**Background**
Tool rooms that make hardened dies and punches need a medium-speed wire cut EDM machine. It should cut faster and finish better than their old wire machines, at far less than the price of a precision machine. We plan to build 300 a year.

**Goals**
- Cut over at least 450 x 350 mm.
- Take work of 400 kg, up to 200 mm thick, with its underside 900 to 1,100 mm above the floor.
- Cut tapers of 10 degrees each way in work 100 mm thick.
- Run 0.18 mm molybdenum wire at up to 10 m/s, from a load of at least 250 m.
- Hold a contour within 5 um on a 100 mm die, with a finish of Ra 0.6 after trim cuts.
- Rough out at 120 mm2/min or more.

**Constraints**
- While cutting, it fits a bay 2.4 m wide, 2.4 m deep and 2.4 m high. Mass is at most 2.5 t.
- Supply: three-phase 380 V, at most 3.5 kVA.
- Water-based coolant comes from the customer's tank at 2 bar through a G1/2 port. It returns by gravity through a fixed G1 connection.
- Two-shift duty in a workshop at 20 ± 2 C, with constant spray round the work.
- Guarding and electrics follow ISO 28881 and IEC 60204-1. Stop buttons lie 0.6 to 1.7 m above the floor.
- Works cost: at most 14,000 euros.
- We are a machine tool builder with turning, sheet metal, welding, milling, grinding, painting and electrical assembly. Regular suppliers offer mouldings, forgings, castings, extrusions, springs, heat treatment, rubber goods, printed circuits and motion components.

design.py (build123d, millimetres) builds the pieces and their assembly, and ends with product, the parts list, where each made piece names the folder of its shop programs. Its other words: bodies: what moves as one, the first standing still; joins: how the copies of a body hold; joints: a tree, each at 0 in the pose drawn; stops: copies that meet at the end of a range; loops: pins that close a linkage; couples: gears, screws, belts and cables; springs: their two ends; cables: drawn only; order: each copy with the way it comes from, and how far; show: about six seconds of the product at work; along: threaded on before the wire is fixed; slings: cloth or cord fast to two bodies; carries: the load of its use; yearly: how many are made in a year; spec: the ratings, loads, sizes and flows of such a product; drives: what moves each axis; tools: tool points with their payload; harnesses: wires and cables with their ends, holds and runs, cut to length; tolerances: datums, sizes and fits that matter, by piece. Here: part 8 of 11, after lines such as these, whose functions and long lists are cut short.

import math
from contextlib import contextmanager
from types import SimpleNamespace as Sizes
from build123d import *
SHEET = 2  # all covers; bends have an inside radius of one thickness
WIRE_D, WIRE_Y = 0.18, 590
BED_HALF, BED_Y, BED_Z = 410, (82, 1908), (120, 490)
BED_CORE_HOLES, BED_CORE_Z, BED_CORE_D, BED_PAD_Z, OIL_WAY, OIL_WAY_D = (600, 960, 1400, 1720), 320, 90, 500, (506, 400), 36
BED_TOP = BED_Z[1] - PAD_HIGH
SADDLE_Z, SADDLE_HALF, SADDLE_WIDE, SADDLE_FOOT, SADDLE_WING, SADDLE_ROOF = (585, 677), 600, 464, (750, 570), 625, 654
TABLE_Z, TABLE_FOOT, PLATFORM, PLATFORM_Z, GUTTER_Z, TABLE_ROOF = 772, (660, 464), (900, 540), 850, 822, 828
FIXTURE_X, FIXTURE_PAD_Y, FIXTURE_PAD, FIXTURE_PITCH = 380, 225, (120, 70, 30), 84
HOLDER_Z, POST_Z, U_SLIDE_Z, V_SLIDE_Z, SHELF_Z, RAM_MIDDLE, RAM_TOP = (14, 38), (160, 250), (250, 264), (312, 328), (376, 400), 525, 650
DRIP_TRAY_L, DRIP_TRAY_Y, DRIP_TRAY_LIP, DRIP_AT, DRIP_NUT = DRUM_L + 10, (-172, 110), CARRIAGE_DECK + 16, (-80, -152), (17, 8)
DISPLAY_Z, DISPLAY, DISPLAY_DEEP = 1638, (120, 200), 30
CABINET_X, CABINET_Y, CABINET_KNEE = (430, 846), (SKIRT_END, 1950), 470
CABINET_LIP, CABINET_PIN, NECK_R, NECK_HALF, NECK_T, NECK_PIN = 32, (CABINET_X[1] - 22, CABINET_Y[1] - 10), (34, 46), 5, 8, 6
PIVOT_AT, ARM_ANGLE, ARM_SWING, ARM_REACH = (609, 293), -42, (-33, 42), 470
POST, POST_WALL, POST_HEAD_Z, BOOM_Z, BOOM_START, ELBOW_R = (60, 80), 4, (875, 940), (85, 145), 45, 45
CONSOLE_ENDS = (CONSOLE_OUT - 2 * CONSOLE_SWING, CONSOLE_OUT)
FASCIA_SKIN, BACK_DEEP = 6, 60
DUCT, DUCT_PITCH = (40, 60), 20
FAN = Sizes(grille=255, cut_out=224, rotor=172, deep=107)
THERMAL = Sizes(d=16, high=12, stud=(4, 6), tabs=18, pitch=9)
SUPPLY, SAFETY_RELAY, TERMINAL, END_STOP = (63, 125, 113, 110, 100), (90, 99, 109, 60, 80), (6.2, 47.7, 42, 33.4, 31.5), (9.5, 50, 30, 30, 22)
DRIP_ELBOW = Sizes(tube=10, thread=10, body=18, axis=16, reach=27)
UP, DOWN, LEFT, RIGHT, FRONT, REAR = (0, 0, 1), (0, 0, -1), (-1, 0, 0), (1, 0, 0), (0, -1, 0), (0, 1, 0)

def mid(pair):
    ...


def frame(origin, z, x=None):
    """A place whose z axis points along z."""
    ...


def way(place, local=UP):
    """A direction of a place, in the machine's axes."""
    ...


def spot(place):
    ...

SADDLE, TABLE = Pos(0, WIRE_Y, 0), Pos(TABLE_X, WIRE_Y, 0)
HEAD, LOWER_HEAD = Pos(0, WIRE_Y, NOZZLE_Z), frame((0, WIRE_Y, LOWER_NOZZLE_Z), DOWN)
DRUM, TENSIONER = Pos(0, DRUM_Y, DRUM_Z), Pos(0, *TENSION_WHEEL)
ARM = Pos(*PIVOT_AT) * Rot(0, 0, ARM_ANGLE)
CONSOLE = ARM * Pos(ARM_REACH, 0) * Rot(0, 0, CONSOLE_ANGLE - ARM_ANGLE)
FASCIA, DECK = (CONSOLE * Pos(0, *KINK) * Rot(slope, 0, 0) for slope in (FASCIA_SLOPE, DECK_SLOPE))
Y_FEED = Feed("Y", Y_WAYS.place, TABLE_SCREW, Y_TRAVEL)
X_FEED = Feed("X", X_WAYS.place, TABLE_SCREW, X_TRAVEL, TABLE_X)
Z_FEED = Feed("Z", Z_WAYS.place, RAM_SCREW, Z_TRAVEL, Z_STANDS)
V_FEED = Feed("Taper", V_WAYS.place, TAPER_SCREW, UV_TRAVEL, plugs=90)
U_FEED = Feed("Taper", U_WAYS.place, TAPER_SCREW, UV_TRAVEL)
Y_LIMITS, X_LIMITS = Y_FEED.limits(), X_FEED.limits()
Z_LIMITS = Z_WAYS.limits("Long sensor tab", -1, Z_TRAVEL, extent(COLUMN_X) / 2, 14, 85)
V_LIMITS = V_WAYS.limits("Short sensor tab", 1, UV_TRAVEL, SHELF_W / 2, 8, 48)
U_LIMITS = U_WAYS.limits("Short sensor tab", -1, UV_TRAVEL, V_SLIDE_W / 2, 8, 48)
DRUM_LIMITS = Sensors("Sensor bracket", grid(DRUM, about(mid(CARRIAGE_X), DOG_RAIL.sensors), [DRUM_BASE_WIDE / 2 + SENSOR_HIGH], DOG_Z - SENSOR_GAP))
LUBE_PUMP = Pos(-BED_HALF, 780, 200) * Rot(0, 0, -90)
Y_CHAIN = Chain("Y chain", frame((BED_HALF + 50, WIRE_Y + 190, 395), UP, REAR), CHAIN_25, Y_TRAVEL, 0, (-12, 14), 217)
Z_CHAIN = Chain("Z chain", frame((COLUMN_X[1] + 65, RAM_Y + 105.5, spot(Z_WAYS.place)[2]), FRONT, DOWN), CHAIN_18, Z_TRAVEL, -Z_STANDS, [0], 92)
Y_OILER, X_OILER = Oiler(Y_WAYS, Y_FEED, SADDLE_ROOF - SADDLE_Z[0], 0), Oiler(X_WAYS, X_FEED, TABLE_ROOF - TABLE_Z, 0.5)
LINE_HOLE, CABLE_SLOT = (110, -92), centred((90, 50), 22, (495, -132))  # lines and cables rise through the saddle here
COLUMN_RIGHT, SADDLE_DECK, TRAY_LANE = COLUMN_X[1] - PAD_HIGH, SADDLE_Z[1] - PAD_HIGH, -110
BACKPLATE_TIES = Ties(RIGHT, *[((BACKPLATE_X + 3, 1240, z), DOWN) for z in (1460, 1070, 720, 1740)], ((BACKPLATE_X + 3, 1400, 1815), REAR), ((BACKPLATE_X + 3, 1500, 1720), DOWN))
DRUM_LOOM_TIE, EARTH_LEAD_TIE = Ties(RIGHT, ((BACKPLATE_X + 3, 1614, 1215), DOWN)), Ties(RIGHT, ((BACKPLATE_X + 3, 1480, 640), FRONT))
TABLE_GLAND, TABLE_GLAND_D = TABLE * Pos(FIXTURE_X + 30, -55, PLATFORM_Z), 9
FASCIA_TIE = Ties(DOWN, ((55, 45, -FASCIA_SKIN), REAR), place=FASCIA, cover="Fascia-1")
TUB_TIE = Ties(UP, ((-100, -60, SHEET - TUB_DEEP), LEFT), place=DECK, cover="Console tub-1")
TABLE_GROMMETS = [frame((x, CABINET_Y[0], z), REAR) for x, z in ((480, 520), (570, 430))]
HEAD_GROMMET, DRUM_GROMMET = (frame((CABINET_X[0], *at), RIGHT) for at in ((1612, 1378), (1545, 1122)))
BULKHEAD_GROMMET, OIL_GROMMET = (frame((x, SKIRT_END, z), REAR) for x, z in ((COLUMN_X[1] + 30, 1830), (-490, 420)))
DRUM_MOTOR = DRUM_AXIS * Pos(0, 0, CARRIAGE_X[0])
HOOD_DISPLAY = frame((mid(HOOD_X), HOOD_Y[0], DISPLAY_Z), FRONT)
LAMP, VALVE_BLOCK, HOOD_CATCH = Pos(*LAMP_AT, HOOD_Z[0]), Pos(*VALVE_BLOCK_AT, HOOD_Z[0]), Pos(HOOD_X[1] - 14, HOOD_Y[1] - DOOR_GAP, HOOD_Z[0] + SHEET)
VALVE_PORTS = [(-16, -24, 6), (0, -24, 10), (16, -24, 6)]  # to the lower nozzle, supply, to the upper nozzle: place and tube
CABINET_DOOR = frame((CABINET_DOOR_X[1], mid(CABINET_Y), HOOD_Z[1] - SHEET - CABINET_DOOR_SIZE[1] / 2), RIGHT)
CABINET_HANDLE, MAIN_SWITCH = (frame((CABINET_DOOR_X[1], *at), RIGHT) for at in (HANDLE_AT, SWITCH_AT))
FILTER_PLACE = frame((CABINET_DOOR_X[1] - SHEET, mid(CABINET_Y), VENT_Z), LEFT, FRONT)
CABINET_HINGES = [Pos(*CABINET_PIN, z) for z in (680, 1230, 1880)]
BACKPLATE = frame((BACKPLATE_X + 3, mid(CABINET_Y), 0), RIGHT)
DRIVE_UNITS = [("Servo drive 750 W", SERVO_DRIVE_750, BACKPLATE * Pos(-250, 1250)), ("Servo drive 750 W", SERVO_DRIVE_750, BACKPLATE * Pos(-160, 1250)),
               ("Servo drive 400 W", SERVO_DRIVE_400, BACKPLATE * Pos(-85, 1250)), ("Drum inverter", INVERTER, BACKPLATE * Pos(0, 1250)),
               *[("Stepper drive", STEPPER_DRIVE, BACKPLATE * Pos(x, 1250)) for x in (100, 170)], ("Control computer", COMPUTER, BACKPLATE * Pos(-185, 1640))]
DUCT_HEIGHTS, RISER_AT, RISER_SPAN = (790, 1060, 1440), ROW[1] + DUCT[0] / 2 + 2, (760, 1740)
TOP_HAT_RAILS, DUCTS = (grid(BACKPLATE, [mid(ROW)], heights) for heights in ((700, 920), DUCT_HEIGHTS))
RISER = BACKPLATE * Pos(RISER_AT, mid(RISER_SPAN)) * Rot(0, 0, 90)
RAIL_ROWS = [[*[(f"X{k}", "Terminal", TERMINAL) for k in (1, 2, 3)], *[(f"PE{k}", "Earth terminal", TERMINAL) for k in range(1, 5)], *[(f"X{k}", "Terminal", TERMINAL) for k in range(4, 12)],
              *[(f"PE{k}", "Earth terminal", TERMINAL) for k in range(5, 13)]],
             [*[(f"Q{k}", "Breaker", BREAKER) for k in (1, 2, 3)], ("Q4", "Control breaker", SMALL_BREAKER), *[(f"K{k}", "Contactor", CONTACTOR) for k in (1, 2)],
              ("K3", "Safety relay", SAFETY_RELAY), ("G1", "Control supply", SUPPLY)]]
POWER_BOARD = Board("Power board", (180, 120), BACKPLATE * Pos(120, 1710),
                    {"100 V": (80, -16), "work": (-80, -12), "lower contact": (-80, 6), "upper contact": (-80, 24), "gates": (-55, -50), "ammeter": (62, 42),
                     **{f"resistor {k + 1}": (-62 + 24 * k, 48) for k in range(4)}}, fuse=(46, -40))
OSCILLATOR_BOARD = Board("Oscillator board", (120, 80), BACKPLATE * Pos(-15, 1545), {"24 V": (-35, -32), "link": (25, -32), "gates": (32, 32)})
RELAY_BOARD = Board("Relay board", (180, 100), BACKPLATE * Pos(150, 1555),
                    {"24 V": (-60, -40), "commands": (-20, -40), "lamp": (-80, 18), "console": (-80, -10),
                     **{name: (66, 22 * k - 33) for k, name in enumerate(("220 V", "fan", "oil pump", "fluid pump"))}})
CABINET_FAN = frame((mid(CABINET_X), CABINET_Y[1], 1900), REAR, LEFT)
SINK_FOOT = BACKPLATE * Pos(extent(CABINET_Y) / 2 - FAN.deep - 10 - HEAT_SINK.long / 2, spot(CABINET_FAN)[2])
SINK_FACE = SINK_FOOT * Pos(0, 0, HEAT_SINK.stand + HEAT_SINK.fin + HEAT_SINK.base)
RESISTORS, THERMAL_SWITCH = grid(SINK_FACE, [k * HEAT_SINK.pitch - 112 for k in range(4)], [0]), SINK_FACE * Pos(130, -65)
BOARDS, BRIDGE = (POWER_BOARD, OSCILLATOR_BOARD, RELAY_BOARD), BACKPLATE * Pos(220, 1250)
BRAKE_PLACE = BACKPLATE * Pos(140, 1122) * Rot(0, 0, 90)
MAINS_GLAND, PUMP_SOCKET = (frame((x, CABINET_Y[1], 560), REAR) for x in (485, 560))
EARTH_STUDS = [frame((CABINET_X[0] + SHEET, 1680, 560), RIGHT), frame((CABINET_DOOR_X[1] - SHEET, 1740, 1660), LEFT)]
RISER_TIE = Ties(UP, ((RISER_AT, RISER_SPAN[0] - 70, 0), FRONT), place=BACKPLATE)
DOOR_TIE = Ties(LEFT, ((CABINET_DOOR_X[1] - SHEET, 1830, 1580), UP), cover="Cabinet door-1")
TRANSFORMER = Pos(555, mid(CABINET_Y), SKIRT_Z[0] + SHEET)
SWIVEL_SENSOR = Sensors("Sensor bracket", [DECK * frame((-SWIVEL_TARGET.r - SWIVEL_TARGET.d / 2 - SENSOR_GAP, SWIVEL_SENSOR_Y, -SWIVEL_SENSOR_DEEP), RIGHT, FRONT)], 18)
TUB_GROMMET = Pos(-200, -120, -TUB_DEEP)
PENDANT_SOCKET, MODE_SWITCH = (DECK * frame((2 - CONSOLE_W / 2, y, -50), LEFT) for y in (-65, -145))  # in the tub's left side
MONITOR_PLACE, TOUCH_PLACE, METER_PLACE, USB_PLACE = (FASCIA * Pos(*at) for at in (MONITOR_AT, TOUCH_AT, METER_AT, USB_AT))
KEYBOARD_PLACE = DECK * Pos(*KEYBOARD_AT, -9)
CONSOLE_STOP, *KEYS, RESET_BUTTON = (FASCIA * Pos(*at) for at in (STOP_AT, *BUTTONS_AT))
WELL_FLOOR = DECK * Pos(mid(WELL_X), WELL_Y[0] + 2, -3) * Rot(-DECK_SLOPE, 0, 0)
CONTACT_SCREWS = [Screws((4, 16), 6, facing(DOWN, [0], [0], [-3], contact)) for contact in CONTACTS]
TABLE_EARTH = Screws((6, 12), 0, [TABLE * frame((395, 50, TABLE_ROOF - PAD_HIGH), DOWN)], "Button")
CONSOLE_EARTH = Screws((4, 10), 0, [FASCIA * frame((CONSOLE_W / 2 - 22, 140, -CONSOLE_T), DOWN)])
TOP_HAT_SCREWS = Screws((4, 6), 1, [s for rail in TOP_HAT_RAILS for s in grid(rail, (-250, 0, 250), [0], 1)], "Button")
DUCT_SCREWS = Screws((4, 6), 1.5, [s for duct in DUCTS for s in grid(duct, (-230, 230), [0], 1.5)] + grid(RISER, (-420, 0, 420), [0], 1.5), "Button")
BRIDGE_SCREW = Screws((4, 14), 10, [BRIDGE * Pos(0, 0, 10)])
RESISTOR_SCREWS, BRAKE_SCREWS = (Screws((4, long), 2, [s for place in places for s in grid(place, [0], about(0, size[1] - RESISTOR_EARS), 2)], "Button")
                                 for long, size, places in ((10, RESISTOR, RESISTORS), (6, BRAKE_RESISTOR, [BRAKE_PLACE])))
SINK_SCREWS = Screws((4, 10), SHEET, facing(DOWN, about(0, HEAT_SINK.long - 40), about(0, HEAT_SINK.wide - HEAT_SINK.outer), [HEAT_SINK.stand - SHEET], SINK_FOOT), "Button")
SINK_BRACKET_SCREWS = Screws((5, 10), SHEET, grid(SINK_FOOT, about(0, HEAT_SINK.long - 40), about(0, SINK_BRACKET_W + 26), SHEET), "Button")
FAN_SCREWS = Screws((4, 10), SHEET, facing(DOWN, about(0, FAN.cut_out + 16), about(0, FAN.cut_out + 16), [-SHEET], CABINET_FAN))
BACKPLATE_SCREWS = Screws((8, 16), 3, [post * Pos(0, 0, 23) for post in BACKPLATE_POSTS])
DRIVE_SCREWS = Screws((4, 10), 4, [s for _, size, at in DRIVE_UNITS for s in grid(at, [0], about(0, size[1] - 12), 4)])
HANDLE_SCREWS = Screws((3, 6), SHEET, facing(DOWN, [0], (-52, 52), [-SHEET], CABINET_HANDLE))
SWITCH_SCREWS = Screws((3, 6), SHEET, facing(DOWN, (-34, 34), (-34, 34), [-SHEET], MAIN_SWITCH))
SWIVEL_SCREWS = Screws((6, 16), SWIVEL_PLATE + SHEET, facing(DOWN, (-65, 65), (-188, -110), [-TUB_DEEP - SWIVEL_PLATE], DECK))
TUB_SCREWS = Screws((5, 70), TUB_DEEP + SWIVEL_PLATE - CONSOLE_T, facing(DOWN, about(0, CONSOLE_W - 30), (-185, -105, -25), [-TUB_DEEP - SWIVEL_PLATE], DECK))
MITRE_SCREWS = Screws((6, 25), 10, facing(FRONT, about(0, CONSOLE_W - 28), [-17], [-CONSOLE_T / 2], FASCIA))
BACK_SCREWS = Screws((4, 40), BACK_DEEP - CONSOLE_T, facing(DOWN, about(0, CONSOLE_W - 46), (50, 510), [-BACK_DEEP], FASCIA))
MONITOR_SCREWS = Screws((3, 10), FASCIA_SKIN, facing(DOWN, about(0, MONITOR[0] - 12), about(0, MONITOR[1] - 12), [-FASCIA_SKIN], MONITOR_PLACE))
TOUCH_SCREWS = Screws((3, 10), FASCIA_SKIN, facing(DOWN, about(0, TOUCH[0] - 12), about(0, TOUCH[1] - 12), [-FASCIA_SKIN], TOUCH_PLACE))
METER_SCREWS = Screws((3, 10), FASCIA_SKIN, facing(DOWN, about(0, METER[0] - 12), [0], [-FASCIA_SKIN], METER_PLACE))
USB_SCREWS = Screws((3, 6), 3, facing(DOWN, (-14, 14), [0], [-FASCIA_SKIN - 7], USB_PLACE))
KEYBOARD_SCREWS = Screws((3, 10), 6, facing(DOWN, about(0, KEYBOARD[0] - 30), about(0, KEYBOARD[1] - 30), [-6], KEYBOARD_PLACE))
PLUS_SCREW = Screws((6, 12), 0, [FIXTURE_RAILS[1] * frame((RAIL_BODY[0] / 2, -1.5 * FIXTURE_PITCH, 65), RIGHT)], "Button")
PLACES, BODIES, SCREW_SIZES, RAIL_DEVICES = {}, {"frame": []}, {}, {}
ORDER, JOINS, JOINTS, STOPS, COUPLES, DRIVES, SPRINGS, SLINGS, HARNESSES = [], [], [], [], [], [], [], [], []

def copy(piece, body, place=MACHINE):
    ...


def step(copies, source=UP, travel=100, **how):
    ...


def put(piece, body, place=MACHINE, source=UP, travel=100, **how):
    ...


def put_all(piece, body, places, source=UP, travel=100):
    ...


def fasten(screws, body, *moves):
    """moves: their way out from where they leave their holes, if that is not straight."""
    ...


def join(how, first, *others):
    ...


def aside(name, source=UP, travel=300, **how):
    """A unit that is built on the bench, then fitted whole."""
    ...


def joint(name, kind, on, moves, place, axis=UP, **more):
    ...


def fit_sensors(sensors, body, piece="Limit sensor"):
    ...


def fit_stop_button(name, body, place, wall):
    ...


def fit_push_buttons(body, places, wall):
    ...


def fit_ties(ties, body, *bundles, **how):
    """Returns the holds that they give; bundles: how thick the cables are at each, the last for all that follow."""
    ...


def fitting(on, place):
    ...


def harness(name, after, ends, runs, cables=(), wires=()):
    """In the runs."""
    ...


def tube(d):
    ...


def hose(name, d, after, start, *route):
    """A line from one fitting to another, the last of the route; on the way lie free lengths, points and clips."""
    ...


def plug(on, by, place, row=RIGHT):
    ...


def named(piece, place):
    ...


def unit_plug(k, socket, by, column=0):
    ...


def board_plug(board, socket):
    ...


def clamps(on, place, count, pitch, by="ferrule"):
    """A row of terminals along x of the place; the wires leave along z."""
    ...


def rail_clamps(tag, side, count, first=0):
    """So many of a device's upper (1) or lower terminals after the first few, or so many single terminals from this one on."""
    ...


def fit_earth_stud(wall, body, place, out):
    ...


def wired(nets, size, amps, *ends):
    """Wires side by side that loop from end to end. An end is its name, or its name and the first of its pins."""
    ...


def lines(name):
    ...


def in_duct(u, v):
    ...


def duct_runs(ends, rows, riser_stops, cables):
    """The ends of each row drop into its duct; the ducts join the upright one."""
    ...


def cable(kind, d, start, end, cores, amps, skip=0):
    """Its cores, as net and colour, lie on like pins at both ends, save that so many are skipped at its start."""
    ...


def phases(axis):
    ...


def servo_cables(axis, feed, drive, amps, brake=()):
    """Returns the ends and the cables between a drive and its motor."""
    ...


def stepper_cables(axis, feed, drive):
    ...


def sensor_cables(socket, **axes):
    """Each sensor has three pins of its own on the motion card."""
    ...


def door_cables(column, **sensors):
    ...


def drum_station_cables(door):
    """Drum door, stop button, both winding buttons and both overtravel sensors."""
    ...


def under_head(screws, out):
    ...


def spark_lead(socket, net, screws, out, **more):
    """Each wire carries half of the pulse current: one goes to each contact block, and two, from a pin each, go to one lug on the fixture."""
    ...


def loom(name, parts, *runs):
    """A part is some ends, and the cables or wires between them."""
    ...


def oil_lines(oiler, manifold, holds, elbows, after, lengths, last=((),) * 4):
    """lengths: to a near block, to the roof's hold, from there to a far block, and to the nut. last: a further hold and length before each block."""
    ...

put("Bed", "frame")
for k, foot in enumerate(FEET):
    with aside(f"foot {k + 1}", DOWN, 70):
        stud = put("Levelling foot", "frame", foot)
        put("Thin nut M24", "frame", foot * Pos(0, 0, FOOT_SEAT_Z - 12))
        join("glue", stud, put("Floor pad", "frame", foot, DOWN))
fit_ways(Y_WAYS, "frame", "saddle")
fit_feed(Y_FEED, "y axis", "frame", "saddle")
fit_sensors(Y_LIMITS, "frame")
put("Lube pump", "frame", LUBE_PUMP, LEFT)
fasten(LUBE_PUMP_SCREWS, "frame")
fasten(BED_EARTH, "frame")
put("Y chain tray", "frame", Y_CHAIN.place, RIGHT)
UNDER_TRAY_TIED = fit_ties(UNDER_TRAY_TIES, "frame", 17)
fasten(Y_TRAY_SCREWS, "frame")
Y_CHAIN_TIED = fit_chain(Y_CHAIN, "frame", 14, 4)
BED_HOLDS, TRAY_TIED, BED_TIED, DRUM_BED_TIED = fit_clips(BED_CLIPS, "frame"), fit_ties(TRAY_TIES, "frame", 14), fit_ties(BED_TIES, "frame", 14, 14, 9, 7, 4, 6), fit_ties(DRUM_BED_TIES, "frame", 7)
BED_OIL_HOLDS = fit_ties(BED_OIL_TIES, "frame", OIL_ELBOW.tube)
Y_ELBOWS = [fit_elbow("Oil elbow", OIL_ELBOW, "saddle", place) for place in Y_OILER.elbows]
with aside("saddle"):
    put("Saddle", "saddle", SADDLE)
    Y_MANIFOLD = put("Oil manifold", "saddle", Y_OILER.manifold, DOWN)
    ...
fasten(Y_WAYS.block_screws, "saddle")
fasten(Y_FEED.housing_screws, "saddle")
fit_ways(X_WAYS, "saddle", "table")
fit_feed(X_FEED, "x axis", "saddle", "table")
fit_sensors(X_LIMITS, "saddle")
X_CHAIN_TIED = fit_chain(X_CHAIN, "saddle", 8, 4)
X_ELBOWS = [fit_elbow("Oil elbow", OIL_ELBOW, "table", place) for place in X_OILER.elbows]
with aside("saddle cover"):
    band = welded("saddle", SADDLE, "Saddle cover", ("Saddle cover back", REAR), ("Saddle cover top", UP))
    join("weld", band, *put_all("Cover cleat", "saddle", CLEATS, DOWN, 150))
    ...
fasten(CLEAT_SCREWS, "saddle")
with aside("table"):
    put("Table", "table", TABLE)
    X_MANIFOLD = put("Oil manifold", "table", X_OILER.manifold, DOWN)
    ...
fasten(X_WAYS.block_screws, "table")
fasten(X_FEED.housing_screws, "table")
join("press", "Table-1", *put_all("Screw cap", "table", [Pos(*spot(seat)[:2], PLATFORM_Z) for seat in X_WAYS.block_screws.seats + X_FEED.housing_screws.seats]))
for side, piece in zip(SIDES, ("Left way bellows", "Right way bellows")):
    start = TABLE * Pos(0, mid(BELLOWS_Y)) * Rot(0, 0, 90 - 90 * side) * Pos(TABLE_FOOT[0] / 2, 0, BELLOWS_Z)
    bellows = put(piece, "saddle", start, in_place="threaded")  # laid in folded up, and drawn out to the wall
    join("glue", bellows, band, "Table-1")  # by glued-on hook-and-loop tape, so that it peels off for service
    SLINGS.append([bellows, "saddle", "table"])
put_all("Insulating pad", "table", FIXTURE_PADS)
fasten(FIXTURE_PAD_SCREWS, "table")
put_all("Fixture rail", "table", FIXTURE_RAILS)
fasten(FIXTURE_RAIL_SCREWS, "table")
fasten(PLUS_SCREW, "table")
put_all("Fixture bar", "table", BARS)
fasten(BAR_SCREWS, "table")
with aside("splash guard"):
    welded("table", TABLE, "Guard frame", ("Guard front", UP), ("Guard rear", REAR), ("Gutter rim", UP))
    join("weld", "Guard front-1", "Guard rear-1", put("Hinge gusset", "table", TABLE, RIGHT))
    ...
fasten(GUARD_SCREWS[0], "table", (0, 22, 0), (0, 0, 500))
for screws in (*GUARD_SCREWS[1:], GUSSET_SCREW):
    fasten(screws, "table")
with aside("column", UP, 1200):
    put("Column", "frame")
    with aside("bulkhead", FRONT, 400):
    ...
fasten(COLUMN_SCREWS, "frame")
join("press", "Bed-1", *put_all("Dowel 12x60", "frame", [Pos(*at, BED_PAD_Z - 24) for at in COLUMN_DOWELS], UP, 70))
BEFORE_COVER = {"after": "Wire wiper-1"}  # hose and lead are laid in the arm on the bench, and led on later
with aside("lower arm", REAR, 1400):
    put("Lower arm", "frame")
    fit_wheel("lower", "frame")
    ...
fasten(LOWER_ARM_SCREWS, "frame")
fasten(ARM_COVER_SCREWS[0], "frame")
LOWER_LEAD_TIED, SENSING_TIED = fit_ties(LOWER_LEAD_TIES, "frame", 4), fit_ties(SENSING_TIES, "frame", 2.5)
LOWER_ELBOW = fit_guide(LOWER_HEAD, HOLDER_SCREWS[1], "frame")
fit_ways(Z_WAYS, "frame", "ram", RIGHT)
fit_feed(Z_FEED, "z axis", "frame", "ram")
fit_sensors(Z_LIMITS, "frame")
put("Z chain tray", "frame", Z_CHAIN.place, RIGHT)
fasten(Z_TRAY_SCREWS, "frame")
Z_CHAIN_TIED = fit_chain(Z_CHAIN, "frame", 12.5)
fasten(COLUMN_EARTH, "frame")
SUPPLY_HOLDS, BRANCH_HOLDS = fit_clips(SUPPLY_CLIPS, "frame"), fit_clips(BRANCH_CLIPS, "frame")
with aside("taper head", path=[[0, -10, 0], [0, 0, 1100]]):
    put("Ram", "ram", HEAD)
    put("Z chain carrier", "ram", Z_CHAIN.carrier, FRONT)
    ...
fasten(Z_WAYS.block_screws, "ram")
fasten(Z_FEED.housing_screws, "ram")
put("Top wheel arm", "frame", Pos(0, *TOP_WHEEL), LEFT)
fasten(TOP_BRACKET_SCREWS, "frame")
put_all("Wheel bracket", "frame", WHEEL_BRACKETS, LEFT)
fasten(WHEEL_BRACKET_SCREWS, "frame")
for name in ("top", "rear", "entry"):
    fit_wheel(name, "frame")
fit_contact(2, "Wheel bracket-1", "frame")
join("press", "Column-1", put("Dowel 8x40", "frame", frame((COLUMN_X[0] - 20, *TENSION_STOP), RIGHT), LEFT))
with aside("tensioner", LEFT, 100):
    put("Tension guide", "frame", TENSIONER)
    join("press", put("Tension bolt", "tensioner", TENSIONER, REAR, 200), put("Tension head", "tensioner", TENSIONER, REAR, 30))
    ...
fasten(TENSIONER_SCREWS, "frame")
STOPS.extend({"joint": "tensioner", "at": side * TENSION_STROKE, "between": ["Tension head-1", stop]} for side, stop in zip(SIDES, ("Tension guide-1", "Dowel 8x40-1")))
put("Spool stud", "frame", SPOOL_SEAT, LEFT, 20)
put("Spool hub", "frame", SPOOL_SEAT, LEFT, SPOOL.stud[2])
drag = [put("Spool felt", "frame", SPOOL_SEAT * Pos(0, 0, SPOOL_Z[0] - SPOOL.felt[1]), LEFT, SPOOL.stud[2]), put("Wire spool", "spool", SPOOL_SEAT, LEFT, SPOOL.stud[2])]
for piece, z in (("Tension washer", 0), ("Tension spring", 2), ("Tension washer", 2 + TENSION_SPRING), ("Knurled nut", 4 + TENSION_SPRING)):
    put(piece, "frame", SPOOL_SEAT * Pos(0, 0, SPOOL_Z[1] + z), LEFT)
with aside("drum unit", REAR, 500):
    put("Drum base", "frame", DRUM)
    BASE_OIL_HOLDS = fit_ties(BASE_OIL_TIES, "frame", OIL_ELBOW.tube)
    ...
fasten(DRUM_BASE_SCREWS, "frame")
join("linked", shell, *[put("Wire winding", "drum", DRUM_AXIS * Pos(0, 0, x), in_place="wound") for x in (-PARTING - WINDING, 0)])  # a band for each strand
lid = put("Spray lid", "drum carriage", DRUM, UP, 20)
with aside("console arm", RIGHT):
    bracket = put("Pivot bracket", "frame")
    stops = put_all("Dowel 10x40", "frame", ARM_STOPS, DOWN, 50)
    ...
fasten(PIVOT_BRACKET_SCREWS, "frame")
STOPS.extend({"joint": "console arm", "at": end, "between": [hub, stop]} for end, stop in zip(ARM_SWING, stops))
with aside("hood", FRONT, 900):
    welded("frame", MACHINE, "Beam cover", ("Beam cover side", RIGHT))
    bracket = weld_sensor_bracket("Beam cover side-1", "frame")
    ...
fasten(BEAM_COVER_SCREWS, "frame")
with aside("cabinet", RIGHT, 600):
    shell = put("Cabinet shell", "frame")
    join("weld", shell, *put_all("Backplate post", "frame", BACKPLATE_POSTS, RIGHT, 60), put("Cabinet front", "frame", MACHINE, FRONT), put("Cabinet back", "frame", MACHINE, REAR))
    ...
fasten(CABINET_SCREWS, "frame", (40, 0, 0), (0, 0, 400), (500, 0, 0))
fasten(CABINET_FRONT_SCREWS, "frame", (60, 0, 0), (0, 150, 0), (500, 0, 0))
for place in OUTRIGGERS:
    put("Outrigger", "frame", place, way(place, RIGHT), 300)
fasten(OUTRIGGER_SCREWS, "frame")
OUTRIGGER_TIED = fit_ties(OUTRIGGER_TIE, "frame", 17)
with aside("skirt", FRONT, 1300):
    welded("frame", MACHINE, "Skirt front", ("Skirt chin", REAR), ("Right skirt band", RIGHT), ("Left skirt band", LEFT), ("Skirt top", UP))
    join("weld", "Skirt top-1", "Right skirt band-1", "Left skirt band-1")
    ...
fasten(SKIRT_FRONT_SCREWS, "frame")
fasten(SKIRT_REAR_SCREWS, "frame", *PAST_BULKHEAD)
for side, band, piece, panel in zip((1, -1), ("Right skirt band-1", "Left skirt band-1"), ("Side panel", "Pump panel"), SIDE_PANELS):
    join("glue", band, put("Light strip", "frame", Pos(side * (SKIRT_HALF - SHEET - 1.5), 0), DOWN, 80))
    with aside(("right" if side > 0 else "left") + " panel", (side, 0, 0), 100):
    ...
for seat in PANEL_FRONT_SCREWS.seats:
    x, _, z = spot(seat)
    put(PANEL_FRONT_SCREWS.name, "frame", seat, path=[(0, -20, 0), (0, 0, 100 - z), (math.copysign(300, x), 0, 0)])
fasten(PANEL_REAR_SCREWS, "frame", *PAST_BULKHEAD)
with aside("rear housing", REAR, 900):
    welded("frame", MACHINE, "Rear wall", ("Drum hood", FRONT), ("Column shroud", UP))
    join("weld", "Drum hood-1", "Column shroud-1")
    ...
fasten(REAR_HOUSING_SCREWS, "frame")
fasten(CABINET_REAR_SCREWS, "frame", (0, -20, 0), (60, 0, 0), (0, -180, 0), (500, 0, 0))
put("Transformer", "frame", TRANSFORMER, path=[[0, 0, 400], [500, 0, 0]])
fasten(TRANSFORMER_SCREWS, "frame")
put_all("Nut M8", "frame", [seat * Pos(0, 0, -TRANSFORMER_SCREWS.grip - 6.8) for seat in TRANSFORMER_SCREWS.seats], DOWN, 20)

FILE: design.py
with aside("backplate", path=[(20, 0, 0), (0, -18, 0), (500, 0, 0)]):
    put("Backplate", "frame", BACKPLATE)
    for piece, _, place in DRIVE_UNITS:
        put(piece, "frame", place, RIGHT)
    fasten(DRIVE_SCREWS, "frame")
    rails = put_all("Top-hat rail", "frame", TOP_HAT_RAILS, RIGHT)
    fasten(TOP_HAT_SCREWS, "frame")
    for rail, place, row in zip(rails, TOP_HAT_RAILS, RAIL_ROWS):
        edge, fitted = 220, []
        for tag, piece, size in [("", "Rail end stop", END_STOP), *row, ("", "Rail end stop", END_STOP)]:
            RAIL_DEVICES[tag] = piece, size, place * Pos(edge - size[0] / 2, 0, 7.5)
            fitted.append(put(piece, "frame", RAIL_DEVICES[tag][2], FRONT, 600))
            edge -= size[0]
        join("clamp", rail, fitted[0], fitted[-1])
    put_all("Wiring duct", "frame", DUCTS, RIGHT)
    put("Upright duct", "frame", RISER, RIGHT)
    fasten(DUCT_SCREWS, "frame")
    for board in BOARDS:
        put_all("Standoff", "frame", board.standoffs.seats, RIGHT, 10)
        put(board.name, "frame", board.place, RIGHT)
        fasten(board.screws, "frame")
    with aside("resistor bank", RIGHT, 100):
        put("Heat sink", "frame", SINK_FACE)
        put("Sink bracket", "frame", SINK_FOOT, LEFT)
        fasten(SINK_SCREWS, "frame")
        put("Thermal switch", "frame", THERMAL_SWITCH, RIGHT, 20)
        put_all("Stage resistor", "frame", RESISTORS, RIGHT)
        fasten(RESISTOR_SCREWS, "frame")
    fasten(SINK_BRACKET_SCREWS, "frame")
    put("Brake resistor", "frame", BRAKE_PLACE, RIGHT)
    fasten(BRAKE_SCREWS, "frame")
    put("Rectifier bridge", "frame", BRIDGE, RIGHT)
    fasten(BRIDGE_SCREW, "frame")
    BACKPLATE_TIED, RISER_TIED, DRUM_LOOM_TIED = fit_ties(BACKPLATE_TIES, "frame", 14, 20, 20, 10), fit_ties(RISER_TIE, "frame", 14), fit_ties(DRUM_LOOM_TIE, "frame", 9)
    EARTH_LEAD_TIED = fit_ties(EARTH_LEAD_TIE, "frame", 8)
fasten(BACKPLATE_SCREWS, "frame")
put("Cabinet fan", "frame", CABINET_FAN, REAR)
fasten(FAN_SCREWS, "frame", (0, -120, 0), (400, 0, 0))
for piece, lid in (("Wiring duct", "Duct lid"), ("Upright duct", "Upright duct lid")):
    for place in PLACES[piece]:
        join("snap", named(piece, place), put(lid, "frame", place, RIGHT, 450))
join("glue", put("Cabinet gasket", "frame", CABINET_DOOR, RIGHT), "Cabinet shell-1", "Cabinet front-1", "Cabinet back-1")
with aside("cabinet door", path=[[0, 18, 0], [150, 0, 0]]):
    join("weld", put("Cabinet door", "cabinet door", CABINET_DOOR), *NECKS)
    join("weld", "Cabinet door-1", pocket := put("Filter pocket", "cabinet door", FILTER_PLACE, LEFT, 30))
    join("rests", pocket, put("Filter mat", "cabinet door", FILTER_PLACE, UP, 170))
    put("Cabinet handle", "cabinet door", CABINET_HANDLE, RIGHT)
    fasten(HANDLE_SCREWS, "cabinet door")
    put("Cabinet lock cam", "cabinet lock", CABINET_HANDLE * Rot(0, 0, 180), LEFT, 30)
    SWITCH = step([copy("Main switch", "cabinet door", MAIN_SWITCH), copy("Main switch knob", "main switch", MAIN_SWITCH)], RIGHT)
    fasten(SWITCH_SCREWS, "cabinet door")
    DOOR_EARTH, DOOR_TIED = fit_earth_stud("Cabinet door-1", "cabinet door", EARTH_STUDS[1], REAR), fit_ties(DOOR_TIE, "cabinet door", 11)
LIP_EDGE = Vector(CABINET_X[1] - SHEET, CABINET_Y[1] - CABINET_LIP) - Vector(*CABINET_PIN)
CABINET_OPENS = round(180 + math.degrees(math.atan2(LIP_EDGE.Y, LIP_EDGE.X) - math.asin(NECK_HALF / LIP_EDGE.length)), 1)
joint("cabinet door", "hinge", "frame", "cabinet door", CABINET_HINGES[1], range=[0, CABINET_OPENS], after={"cabinet lock": 90})
STOPS.append({"joint": "cabinet door", "at": CABINET_OPENS, "between": [NECKS[1], "Cabinet back-1"]})
joint("cabinet lock", "hinge", "cabinet door", "cabinet lock", CABINET_HANDLE)  # its stop is inside the handle
joint("main switch", "hinge", "cabinet door", "main switch", MAIN_SWITCH, DOWN, range=[0, 90], holds_by=SWITCH)

# Console
with aside("console", UP, 200):
    put("Fascia", "console", FASCIA)
    FASCIA_TIED = fit_ties(FASCIA_TIE, "console", 15)
    for case, glass, place, screws in (("Monitor", "Monitor glass", MONITOR_PLACE, MONITOR_SCREWS), ("Touch screen", "Touch glass", TOUCH_PLACE, TOUCH_SCREWS), ("Ammeter", "Ammeter dial", METER_PLACE, METER_SCREWS)):
        join("glue", *step([copy(case, "console", place), copy(glass, "console", place)], way(FASCIA)))
        fasten(screws, "console")
    fit_push_buttons("console", [*KEYS, RESET_BUTTON], FASCIA_SKIN)
    fit_stop_button("stop button", "console", CONSOLE_STOP, FASCIA_SKIN)
    put("USB socket", "console", USB_PLACE, way(FASCIA, DOWN))
    fasten(USB_SCREWS, "console")
    fasten(CONSOLE_EARTH, "console")
    deck = put("Key deck", "console", DECK, way(FASCIA, FRONT))
    fasten(MITRE_SCREWS, "console")
    join("glue", deck, put("Mouse well", "console", DECK, way(DECK, DOWN)))
    put("Keyboard", "console", KEYBOARD_PLACE, way(DECK))
    fasten(KEYBOARD_SCREWS, "console")
    put_all("Spacer 48", "console", [seat * Pos(0, 0, -TUB_SCREWS.grip) for seat in TUB_SCREWS.seats], way(DECK, DOWN))
    with aside("console tub", way(DECK, DOWN), 100):
        put("Console tub", "console", DECK)
        put("Grommet", "console", DECK * TUB_GROMMET, way(DECK), 12)
        with aside("swivel", DOWN, 100):
            join("weld", put("Swivel plate", "console", DECK), put("Swivel spigot", "console", CONSOLE, DOWN))
        fasten(SWIVEL_SCREWS, "console")
        put_all("Nut M6", "console", [seat * Pos(0, 0, -SWIVEL_SCREWS.grip - 5.2) for seat in SWIVEL_SCREWS.seats], way(DECK), 60)
        fit_sensors(SWIVEL_SENSOR, "console", "Park sensor")
        for piece, nut, high, place in (("Pendant socket", "Gland nut", 5, PENDANT_SOCKET), ("Mode switch", "Stop button nut", 6, MODE_SWITCH)):
            put(piece, "console", place, way(place), 50)
            put(nut, "console", place * Pos(0, 0, -SHEET - high), way(place, DOWN), 45)
        TUB_TIED = fit_ties(TUB_TIE, "console", 9)
    fasten(TUB_SCREWS, "console")
    put_all("Spacer 30", "console", [seat * Pos(0, 0, -BACK_SCREWS.grip) for seat in BACK_SCREWS.seats], way(FASCIA, DOWN))
knob = put("Clamp knob", "console arm", ARM * frame((ARM_REACH - 19, 0, mid(POST_HEAD_Z)), LEFT), way(ARM, LEFT), 30)
put("Console back", "console", FASCIA, way(FASCIA, DOWN))
fasten(BACK_SCREWS, "console")
joint("console", "hinge", "console arm", "console", CONSOLE * Pos(0, 0, POST_HEAD_Z[1]), range=CONSOLE_ENDS, holds_by=[knob, "Swivel spigot-1"])
STOPS.extend({"joint": "console", "at": end, "between": ["Swivel spigot-1", "Dowel 10x24-1"]} for end in CONSOLE_ENDS)
join("rests", "Mouse well-1", put("Mouse", "console", WELL_FLOOR * Pos(8, 72), UP, 80))

# Way oil: from the pump through the bed and the Y chain to the saddle's manifold, and on through the X chain to the table's
harness("Oil supply", "@saddle", {"from": fitting("Lube pump-1", LUBE_PUMP * frame((93, -62, 170), RIGHT)), "to": fitting(Y_MANIFOLD, Y_OILER.port(-1, 0))},
        [["from", 1315, *[[x, *OIL_WAY] for x in (-BED_HALF, 0, BED_HALF)], Y_OIL_RUN["via"][0]], Y_OIL_RUN,
         [Y_OIL_RUN["via"][-1], 180, SADDLE_HOLDS[0], 200, SADDLE_HOLDS[1], 255, "to"]], tube(4))
harness("Oil to the table", "@table", {"from": fitting(Y_MANIFOLD, Y_OILER.port(-1, 1)), "to": fitting(X_MANIFOLD, X_OILER.port(1, 1))},
        [["from", 385, spot(SADDLE * Pos(*LINE_HOLE, SADDLE_ROOF + 9)), X_OIL_RUN["via"][0]], X_OIL_RUN,
         [X_OIL_RUN["via"][-1], 165, spot(X_OILER.place * Pos(275, -90, 5)), *TABLE_HOLDS, 365, spot(X_OILER.place * Pos(229, 100, -10)), "to"]], tube(4))
oil_lines(Y_OILER, Y_MANIFOLD, Y_HOLDS, Y_ELBOWS, "@saddle", (225, 210, 240, 135), [(hold, 102) for hold in RIB_HOLDS])
oil_lines(X_OILER, X_MANIFOLD, X_HOLDS, X_ELBOWS, "@table", (225, 198, 202, 135))
hose("Oil traverse nut", 4, "@drum unit", fitting("Lube pump-1", LUBE_PUMP * frame((-51, -95, 200), LEFT)), 575, spot(OIL_GROMMET), BED_OIL_HOLDS[0], 205, BED_OIL_HOLDS[1],
     330, BASE_OIL_HOLDS[0], 170, BASE_OIL_HOLDS[1], 218, TRAVERSE_ELBOW | {"after": TRAVERSE_ELBOW["on"]})

# Coolant: from the inlet up the column to the needle valves under the hood, and from there to each nozzle
LOWER_VALVE, VALVE_INLET, UPPER_VALVE = (fitting("Valve block-1", VALVE_BLOCK * Pos(x, y, 3)) for x, y, _ in VALVE_PORTS)
hose("Coolant supply", 10, "@rear housing", INLET, 235, BED_HOLDS[0], 375, BED_HOLDS[1], 410, SUPPLY_HOLDS[0], 375, SUPPLY_HOLDS[1], 460, SUPPLY_HOLDS[2], 330, SUPPLY_HOLDS[3],
     320, HOOD_HOLDS[0], 320, VALVE_INLET)
hose("Lower coolant", 6, "@hood", LOWER_VALVE, 280, HOOD_HOLDS[1], 325, BRANCH_HOLDS[0], 180, BRANCH_HOLDS[1], 245, BRANCH_HOLDS[2], 145, BRANCH_HOLDS[3],
     290, [2, 1255, 1030], [2, 1215, 945], ARM_HOLDS[0], 202, ARM_HOLDS[1], 202, ARM_HOLDS[2], 155, LOWER_ELBOW)
hose("Upper coolant", 6, "@hood", UPPER_VALVE, 490, [-22, WIRE_Y - 10, 1560], HEAD_HOLDS[1], 125, HEAD_HOLDS[0], 115, UPPER_ELBOW)
hose("Drip tray drain", DRIP_ELBOW.tube, "@rear housing", DRIP_START, 540, spot(DRUM * Pos(140, DRIP_AT[1], -230)), DRIP_TIED[0], 230, DRIP_TIED[1], 630, DRIP_END)

# Motors and limit sensors: three looms from the backplate
HEAD_BREAKOUT, DRUM_BREAKOUT = ({"at": spot(grommet * Pos(0, 0, 70)), "along": LEFT} for grommet in (HEAD_GROMMET, DRUM_GROMMET))
SLOT_BREAKOUT = {"at": spot(SADDLE * Pos(485, -144, SADDLE_ROOF - 10)), "along": UP}
PAST_GLAND = {"fitted_in_place": True}  # plugs and lug go on once their cables are through the table's gland

loom("Table loom", [servo_cables("Y", Y_FEED, 0, 4.5), servo_cables("X", X_FEED, 1, 4.5), sensor_cables(-1, Y=Y_LIMITS, X=X_LIMITS),
                    door_cables(1, guard=GUARD_SENSORS[0] | PAST_GLAND, side=GUARD_SENSORS[1] | PAST_GLAND), spark_lead("work", "WORK", PLUS_SCREW, FRONT, **PAST_GLAND),
                    ({"earth": rail_clamps("PE3", -1, 1), "table earth": under_head(TABLE_EARTH, FRONT)}, wired(["PE"], "2.5 mm2 flex", 0, "earth", "table earth")),
                    ({"oil terminals": rail_clamps("X10", -1, 3), "oil pump": plug("Lube pump-1", "M12 power 3", LUBE_PUMP * frame((-38, -40, 225), LEFT))},
                     [cable("0.75 cable", 5.7, "oil terminals", "oil pump", [("OIL_L", "brown"), ("N", "blue"), ("PE", "green-yellow")], 0.2)])],
     ["work", 125, BACKPLATE_TIED[5], 160, BACKPLATE_TIED[4], 205, BACKPLATE_TIED[3], 290, BACKPLATE_TIED[0]], ["safety", 405, [560, 1250, 900], BACKPLATE_TIED[2]], ["oil terminals", 205, *EARTH_LEAD_TIED],
     ["earth", 270, *EARTH_LEAD_TIED, 295, BACKPLATE_TIED[2]], [*ROOF_TIED, 155, "table earth"],
     [BED_TIED[2], 240, BED_TIED[5], 160, BED_TIED[6], 215, [-BED_HALF - 25, 940, BED_TOP + 12], "oil pump"],
     [SLOT_BREAKOUT, 160, spot(SADDLE * Pos(455, -135, SADDLE_DECK + 25)), SADDLE_TIED[4], 190, SADDLE_TIED[5], 180, X_CABLE_RUN["via"][0]], X_CABLE_RUN,
     [X_CABLE_RUN["via"][-1], 125, spot(X_OILER.place * Pos(258, -108, 0)), *ROOF_TIED, 165, spot(TABLE_GLAND * Pos(-25, 0, -55)),
      {"by": "Table gland-1", "at": spot(TABLE_GLAND * Pos(0, 0, 10)), "along": UP}, 145, spot(TABLE_GLAND * Pos(8, -35, 56)), PLATFORM_TIED[0], 120, "lug"],
     [PLATFORM_TIED[0], 210, spot(TABLE * Pos(452, -190, PLATFORM_Z + 10)), GUARD_TIED[0], 225, "guard door"],
     [GUARD_TIED[0], 268, spot(TABLE * Pos(FIXTURE_X, -285, PLATFORM_Z + 18)), PLATFORM_TIED[1], 280, PLATFORM_TIED[2], 315, PLATFORM_TIED[3], 320, spot(TABLE * Pos(-470, -145, PLATFORM_Z + 15)), GUARD_TIED[1], 225, "side door"],
     ["limits", 215, BACKPLATE_TIED[0], 405, BACKPLATE_TIED[1], 365, BACKPLATE_TIED[2]],
     ["Y drive", 375, BACKPLATE_TIED[1]], ["Y feedback", 360, BACKPLATE_TIED[1]], ["X drive", 380, BACKPLATE_TIED[1]], ["X feedback", 395, BACKPLATE_TIED[1]],
     [BACKPLATE_TIED[2], 360, spot(TABLE_GROMMETS[0]), BED_TIED[0], 155, BED_TIED[1], 310, BED_TIED[2], 285, BED_TIED[3], 455, BED_TIED[4], 105, "Y limit 1"],
     [BED_TIED[1], 180, "Y motor"], [BED_TIED[1], 160, "Y encoder"], [BED_TIED[3], 110, "Y limit 2"],
     [BACKPLATE_TIED[2], 535, spot(TABLE_GROMMETS[1]), TRAY_TIED[0], 265, TRAY_TIED[1], 205, *[spot(Y_CHAIN.place * Pos(Y_CHAIN.entry - 55, y, 15)) for y in (TRAY_LANE + 12, -24)], Y_CABLE_RUN["via"][0]], Y_CABLE_RUN,
     [Y_CABLE_RUN["via"][-1], 125, SLOT_BREAKOUT, 190, SADDLE_TIED[0], 255, SADDLE_TIED[1], 310, SADDLE_TIED[2], 290, SADDLE_TIED[3], 120, "X limit 1"],
     [SLOT_BREAKOUT, 105, "X motor"], [SLOT_BREAKOUT, 120, "X encoder"], [SADDLE_TIED[1], 145, "X limit 2"])
loom("Head loom", [servo_cables("Z", Z_FEED, 2, 2.8, [("Z brake +", "white"), ("Z brake -", "blue")]), stepper_cables("V", V_FEED, 4), stepper_cables("U", U_FEED, 5),
                   sensor_cables(1, Z=Z_LIMITS, V=V_LIMITS, U=U_LIMITS), door_cables(3, hood=HOOD_SENSOR, wire=WIRE_DOOR_SENSOR),
                   spark_lead("upper contact", "WIRE", CONTACT_SCREWS[0], FRONT),
                   ({"lamp relay": board_plug(RELAY_BOARD, "lamp"), "lamp": plug("Work lamp-1", "M8 3", LAMP),
                     "serial": unit_plug(6, 1, "pluggable 3.81 4", 8), "display": plug("Display case-1", "pluggable 3.81 4", HOOD_DISPLAY * frame((0, -60, -DISPLAY_DEEP), DOWN))},
                    [cable("0.25 cable", 4, "lamp relay", "lamp", [("LAMP", "brown"), ("0V", "blue")], 0.3),
                     cable("0.25 screened cable", 5.2, "serial", "display", [("Display 24V", "brown"), ("0V", "blue"), ("RS485 A", "white"), ("RS485 B", "black")], 0.15)])],
     ["safety", 620, [640, 1612, 1150], HEAD_BREAKOUT], ["upper contact", 410, HEAD_BREAKOUT], ["lamp relay", 245, HEAD_BREAKOUT], ["serial", 450, HEAD_BREAKOUT],
     [COLUMN_TIED[1], 330, SHROUD_TIED[0], 270, SHROUD_TIED[1], 225, SHROUD_TIED[2], 240, SHROUD_TIED[3], 255, "wire door"],
     [COLUMN_TIED[2], 245, HOOD_TIED[0], 250, HOOD_TIED[1], 235, HOOD_TIED[2], 270, HOOD_TIED[3], 255, HOOD_TIED[4], 375, [-90, 560, 1700], *HOOD_DOOR_TIED, 235, "lamp"],
     [HOOD_TIED[1], 240, "hood door"], [*HOOD_DOOR_TIED, 335, "display"],
     [*V_SLIDE_TIED, 290, spot(HEAD * Pos(235, 100, U_SLIDE_Z[0] - 20)), UPPER_LEAD_TIED[0], 180, UPPER_LEAD_TIED[1], 85, "lug"],
     ["limits", 560, HEAD_BREAKOUT], ["Z drive", 355, HEAD_BREAKOUT], ["Z feedback", 325, HEAD_BREAKOUT], ["V drive", 215, HEAD_BREAKOUT], ["U drive", 250, HEAD_BREAKOUT],
     [HEAD_BREAKOUT, 375, *[spot(HEAD_GROMMET * Pos(0, 0, z)) for z in (20, -30)], COLUMN_TIED[0], 355, COLUMN_TIED[1], 278, *[spot(BULKHEAD_GROMMET * Pos(0, 0, z)) for z in (20, -20)], COLUMN_TIED[2], 215, Z_CABLE_RUN["via"][0]], Z_CABLE_RUN,
     [COLUMN_TIED[2], 320, "Z motor"], [COLUMN_TIED[2], 365, "Z encoder"], [COLUMN_TIED[2], 275, "Z limit 2"], [COLUMN_TIED[2], 385, COLUMN_TIED[3], 290, [350, 960, 1400], "Z limit 1"],
     [Z_CABLE_RUN["via"][-1], 280, spot(Z_CHAIN.carrier * Pos(Z_CHAIN.tail - 55, -20, 30)), RAM_TIED[0], 190, RAM_TIED[1], 155, RAM_TIED[2], 220, "V limit 1"], [RAM_TIED[0], 235, "V motor"], [RAM_TIED[1], 215, "V limit 2"],
     [RAM_TIED[0], 305, *V_SLIDE_TIED, 260, "U limit 1"], [*V_SLIDE_TIED, 175, "U limit 2"], [*V_SLIDE_TIED, 240, "U motor"])
loom("Drum loom", [({"inverter": unit_plug(3, -1, "pluggable 5.08 4"), "motor": plug("Drum motor-1", "M12 power 4", DRUM_MOTOR * frame((-47, 88, -95), LEFT))},
                    [cable("0.75 screened robot cable", 6.9, "inverter", "motor", phases("Drum"), 1.9)]), sensor_cables(0, Drum=DRUM_LIMITS),
                   drum_station_cables(DRUM_DOOR_SENSOR), spark_lead("lower contact", "WIRE", CONTACT_SCREWS[1], UP, **BEFORE_COVER),
                   ({"sensing lug": under_head(CONTACT_SCREWS[2], FRONT)}, wired(["BREAK"], "0.5 mm2 white flex", 0.01, ("lower contact", 2), "sensing lug"))],
     ["safety", 300, DRUM_BREAKOUT], ["lower contact", 600, [570, 1612, 1400], *DRUM_LOOM_TIED], [DRUM_BASE_TIED[1], 285, *REAR_WALL_TIED, 275, "drum door"],
     [DRUM_COLUMN_TIED[0], 215, [275, 1580, 1030], LOWER_LEAD_TIED[0], 215, [30, 1575, 995], LOWER_LEAD_TIED[1], 275, [14, 1440, 968], ARM_TIED[0], 135, ARM_TIED[1], 202, ARM_TIED[2], 202, ARM_TIED[3], 110, "lug"],
     [LOWER_LEAD_TIED[0], 255, [125, 1572, 1040], SENSING_TIED[0], 270, [35, 1572, 1385], SENSING_TIED[1], 80, "sensing lug"],
     ["limits", 705, [620, 1560, 1430], *DRUM_LOOM_TIED, 130, DRUM_BREAKOUT],
     ["inverter", 305, DRUM_BREAKOUT, 295, spot(DRUM_GROMMET), DRUM_COLUMN_TIED[0], 290, DRUM_COLUMN_TIED[1], 265, DRUM_BED_TIED[0], 365, DRUM_BED_TIED[1], 715, [-316, 1560, 850], "motor"],
     [DRUM_COLUMN_TIED[1], 380, DRUM_BED_TIED[2], 305, DRUM_BASE_TIED[0], 260, DRUM_BASE_TIED[1]], [DRUM_BASE_TIED[0], 295, "Drum limit 1"], [DRUM_BASE_TIED[0], 255, "Drum limit 2"],
     [DRUM_BASE_TIED[1], 250, "overtravel 1"], [DRUM_BED_TIED[2], 370, "overtravel 2"],
     [DRUM_COLUMN_TIED[0], 375, DRUM_STATION_TIED[0], 260, DRUM_STATION_TIED[1], 145, DRUM_STATION_TIED[2], 155, "wind 2"], [DRUM_STATION_TIED[2], 115, "wind 1"], [DRUM_STATION_TIED[2], 130, "drum stop"])

# The cabinet's own wiring. Q1 guards the transformer, Q2 and K1 feed the drives, Q3 and K2 the power board, Q4 the 24 V supply G1 and the relay board.
# The 220 V star point, the control winding's N and G1's 0V are earthed, and every unit has its own conductor to its own earth terminal.
# The safety relay K3 reads both stop buttons, all five doors and the console's park sensors in two channels, and the drum's overtravel sensors. When one
# opens, it drops at once SAFE2 (K2, pulses, fluid pump), the Z brake's 24 V and both RUN lines, so that the drives brake under power; 1.5 s later, when
# the drum stands, it takes their torque off in two channels (STO), and after a stop button also drops SAFE1 (K1, the U and V drives). It starts again
# only on the reset button. Each contactor's mirror contact has a feedback loop of its own, which must be closed only before that contactor pulls in.
# With the drum or wire door open, or from overtravel, the drum alone runs, at 100 rpm and while a winding button is held. With the key at set-up, SAFE2
# and the drum stay off, and the axes move with the guard, side or hood door open: at 10 mm/s (SLOW), and while the enabling switch is held.
# The heat sink's thermal switch lies in K2's coil lead
AXES, CORES = ("Y", "X", "Z", "Drum", "V", "U"), ("white", "brown", "green", "yellow", "grey", "pink")
PANEL_ENDS = {"mains": rail_clamps("X1", 1, 3), "earth": rail_clamps("PE1", 1, 4), "stop": rail_clamps("X4", 1, 6),
              "oil": rail_clamps("X10", 1, 2), "drive earths": rail_clamps("PE5", 1, 3), "load earths": rail_clamps("PE8", 1, 2), "bonds": rail_clamps("PE10", 1, 3),
              **{f"{tag} {word}": rail_clamps(tag, side, count) for tag, counts in (("Q1", (3, 3)), ("Q2", (3, 3)), ("Q3", (3, 3)), ("Q4", (2, 2)), ("K1", (5, 5)), ("K2", (5, 5)), ("K3", (4, 4)), ("G1", (3, 5)))
                 for word, side, count in zip(("in", "out"), (1, -1), counts)},
              "K3 reset": rail_clamps("K3", -1, 4, 4), "K3 axes": rail_clamps("K3", -1, 4, 8), "K3 drum": rail_clamps("K3", 1, 6, 6),
              "K3 feedback": rail_clamps("K3", -1, 2, 13), "K3 set-up": rail_clamps("K3", 1, 2, 13),
              **{f"{axis} supply": unit_plug(k, 1, "pluggable 5.08 4" if k < 4 else "pluggable 3.81 3") for k, axis in enumerate(AXES)},
              **{f"{axis} command": unit_plug(k, int(k < 4), "pluggable 3.81 6", int(k < 4)) for k, axis in enumerate(AXES)},
              **{f"{axis} output": unit_plug(6, -1, "pluggable 3.81 6", k) for k, axis in enumerate(AXES, 1)},
              **{f"{axis} enable": unit_plug(k, 0, f"pluggable 3.81 {pins}", 1) for k, (axis, pins) in enumerate(zip(AXES, (5, 5, 6, 6)))},
              "computer supply": unit_plug(6, -1, "pluggable 3.81 7", 7), "computer link": unit_plug(6, -1, "pluggable 3.81 4", 8),
              **{f"bridge {word}": clamps("Rectifier bridge-1", BRIDGE * Pos(0, y, 22), count, 20 / (count - 1), "spade 6.3") for word, y, count in (("in", -10, 3), ("100 V", 10, 2))},
              "oscillator supply": board_plug(OSCILLATOR_BOARD, "24 V"), "oscillator link": board_plug(OSCILLATOR_BOARD, "link"),
              "relay supply": board_plug(RELAY_BOARD, "24 V"), "relay commands": board_plug(RELAY_BOARD, "commands"), "relay mains": board_plug(RELAY_BOARD, "220 V")}
PANEL_ROWS = [["mains", "earth", "stop", "oil", "drive earths", "load earths", "bonds", "K3 reset", "K3 axes", "K3 feedback", *[name for name in PANEL_ENDS if name.endswith(" out")]],
              ["K3 drum", "K3 set-up", *[name for name in PANEL_ENDS if name.endswith(" in")]]]
PANEL_ROWS.append([name for name in PANEL_ENDS if name not in PANEL_ROWS[0] + PANEL_ROWS[1]])
PANEL_CABLES = [*[cable("0.14 screened cable", 4.8, f"{axis} output", f"{axis} command", [(f"{axis} {net}", colour) for net, colour in zip(nets, CORES)], 0.02)
                  for axis in AXES for nets in [("speed", "speed return", "forward", "reverse", "fault", "common") if axis == "Drum" else ("step+", "step-", "dir+", "dir-", "fault", "common")]],
                cable("0.14 screened cable", 4.5, "computer link", "oscillator link", list(zip(("RX+", "RX-", "TX+", "TX-"), CORES)), 0.01)]
RISER_STOPS = {"foot": RISER_SPAN[0] + 10, "door": 1290, "relays": 1640, "reservoir": 1680}
IN_RISER = {name: in_duct(RISER_AT, height) for name, height in RISER_STOPS.items()}
EARTHED = [("PE", "1.5", ("transformer", 10), "earth"), ("PE", "1.5", ("Drum supply", 4), ("earth", 2)), ("PE", "1", ("G1 in", 3), ("earth", 3)), ("PE", "2.5", "door earth", ("earth", 4)),
           *[("PE", "1.5", (f"{axis} supply", 4), ("drive earths", k)) for k, axis in enumerate(AXES[:3], 1)],
           ("PE", "1", ("fan", 3), "load earths"), ("PE", "1", ("pump socket", 3), ("load earths", 2)),
           ("Star point>PE", "2.5", ("transformer", 11), "bonds"), ("Control N>PE", "1.5", ("transformer", 14), ("bonds", 2)), ("0V>PE", "1.5", ("G1 out", 5), ("bonds", 3))]
harness("Cabinet wiring", "Cabinet fan-1",
        PANEL_ENDS | {"transformer": clamps("Transformer-1", TRANSFORMER * frame((0, 45, 250), UP, REAR), 14, 8), "switch": clamps("Main switch-1", MAIN_SWITCH * frame((0, 30, -40), REAR, UP), 6, 8),
                      "door earth": DOOR_EARTH, "reservoir": board_plug(POWER_BOARD, "100 V"), "fan relay": board_plug(RELAY_BOARD, "fan"), "pump relay": board_plug(RELAY_BOARD, "fluid pump"),
                      "oil relay": board_plug(RELAY_BOARD, "oil pump"), "thermal switch": clamps("Thermal switch-1", THERMAL_SWITCH * frame((0, -THERMAL.tabs, THERMAL.high - 2), FRONT), 2, THERMAL.pitch, "spade 6.3"),
                      "fan": clamps("Cabinet fan-1", CABINET_FAN * frame((FAN.rotor / 2, 20, -85), RIGHT), 3, 6), "pump socket": clamps("Pump socket-1", PUMP_SOCKET * frame((0, 0, -14), DOWN), 3, 5, "solder")},
        [*duct_runs(PANEL_ENDS, PANEL_ROWS, RISER_STOPS.values(), PANEL_CABLES),
         {"via": [IN_RISER["foot"], 84, *RISER_TIED, 400, "transformer"], "cover": "spiral"}, [*RISER_TIED, 220, "pump socket"],
         {"via": [IN_RISER["door"], 225, in_duct(RISER_AT + 25, 1330)["at"], *HINGE_TIED, 445, [770, 1830, 1370], *DOOR_TIED, 145, "switch"], "cover": "spiral"}, [*DOOR_TIED, 130, "door earth"],
         *[[name, length, spot(BACKPLATE * Pos(RISER_AT - DUCT[0] / 2, slot, 45)), IN_RISER[stop]]
           for name, length, slot, stop in (("fan relay", 135, 1560, "relays"), ("oil relay", 115, 1580, "relays"), ("pump relay", 100, 1600, "relays"), ("reservoir", 125, 1720, "reservoir"))],
         *[[IN_RISER["reservoir"], length, in_duct(RISER_AT, RISER_SPAN[1] + 10)["at"], name] for name, length in (("fan", 285), ("thermal switch", 300))]],
        PANEL_CABLES,
        [*wired(lines("380V"), "1.5 mm2 orange", 5, "mains", "switch"), *wired(lines("Switched"), "1.5 mm2 black", 5, ("switch", 4), "Q1 in"),
         *wired(lines("Primary"), "1.5 mm2 black", 5, "Q1 out", "transformer"),
         *wired(lines("220V"), "2.5 mm2 black", 8, ("transformer", 4), "Q2 in"), *wired(["Control L", "Control N"], "1.5 mm2 red", 3, ("transformer", 12), "Q4 in"),
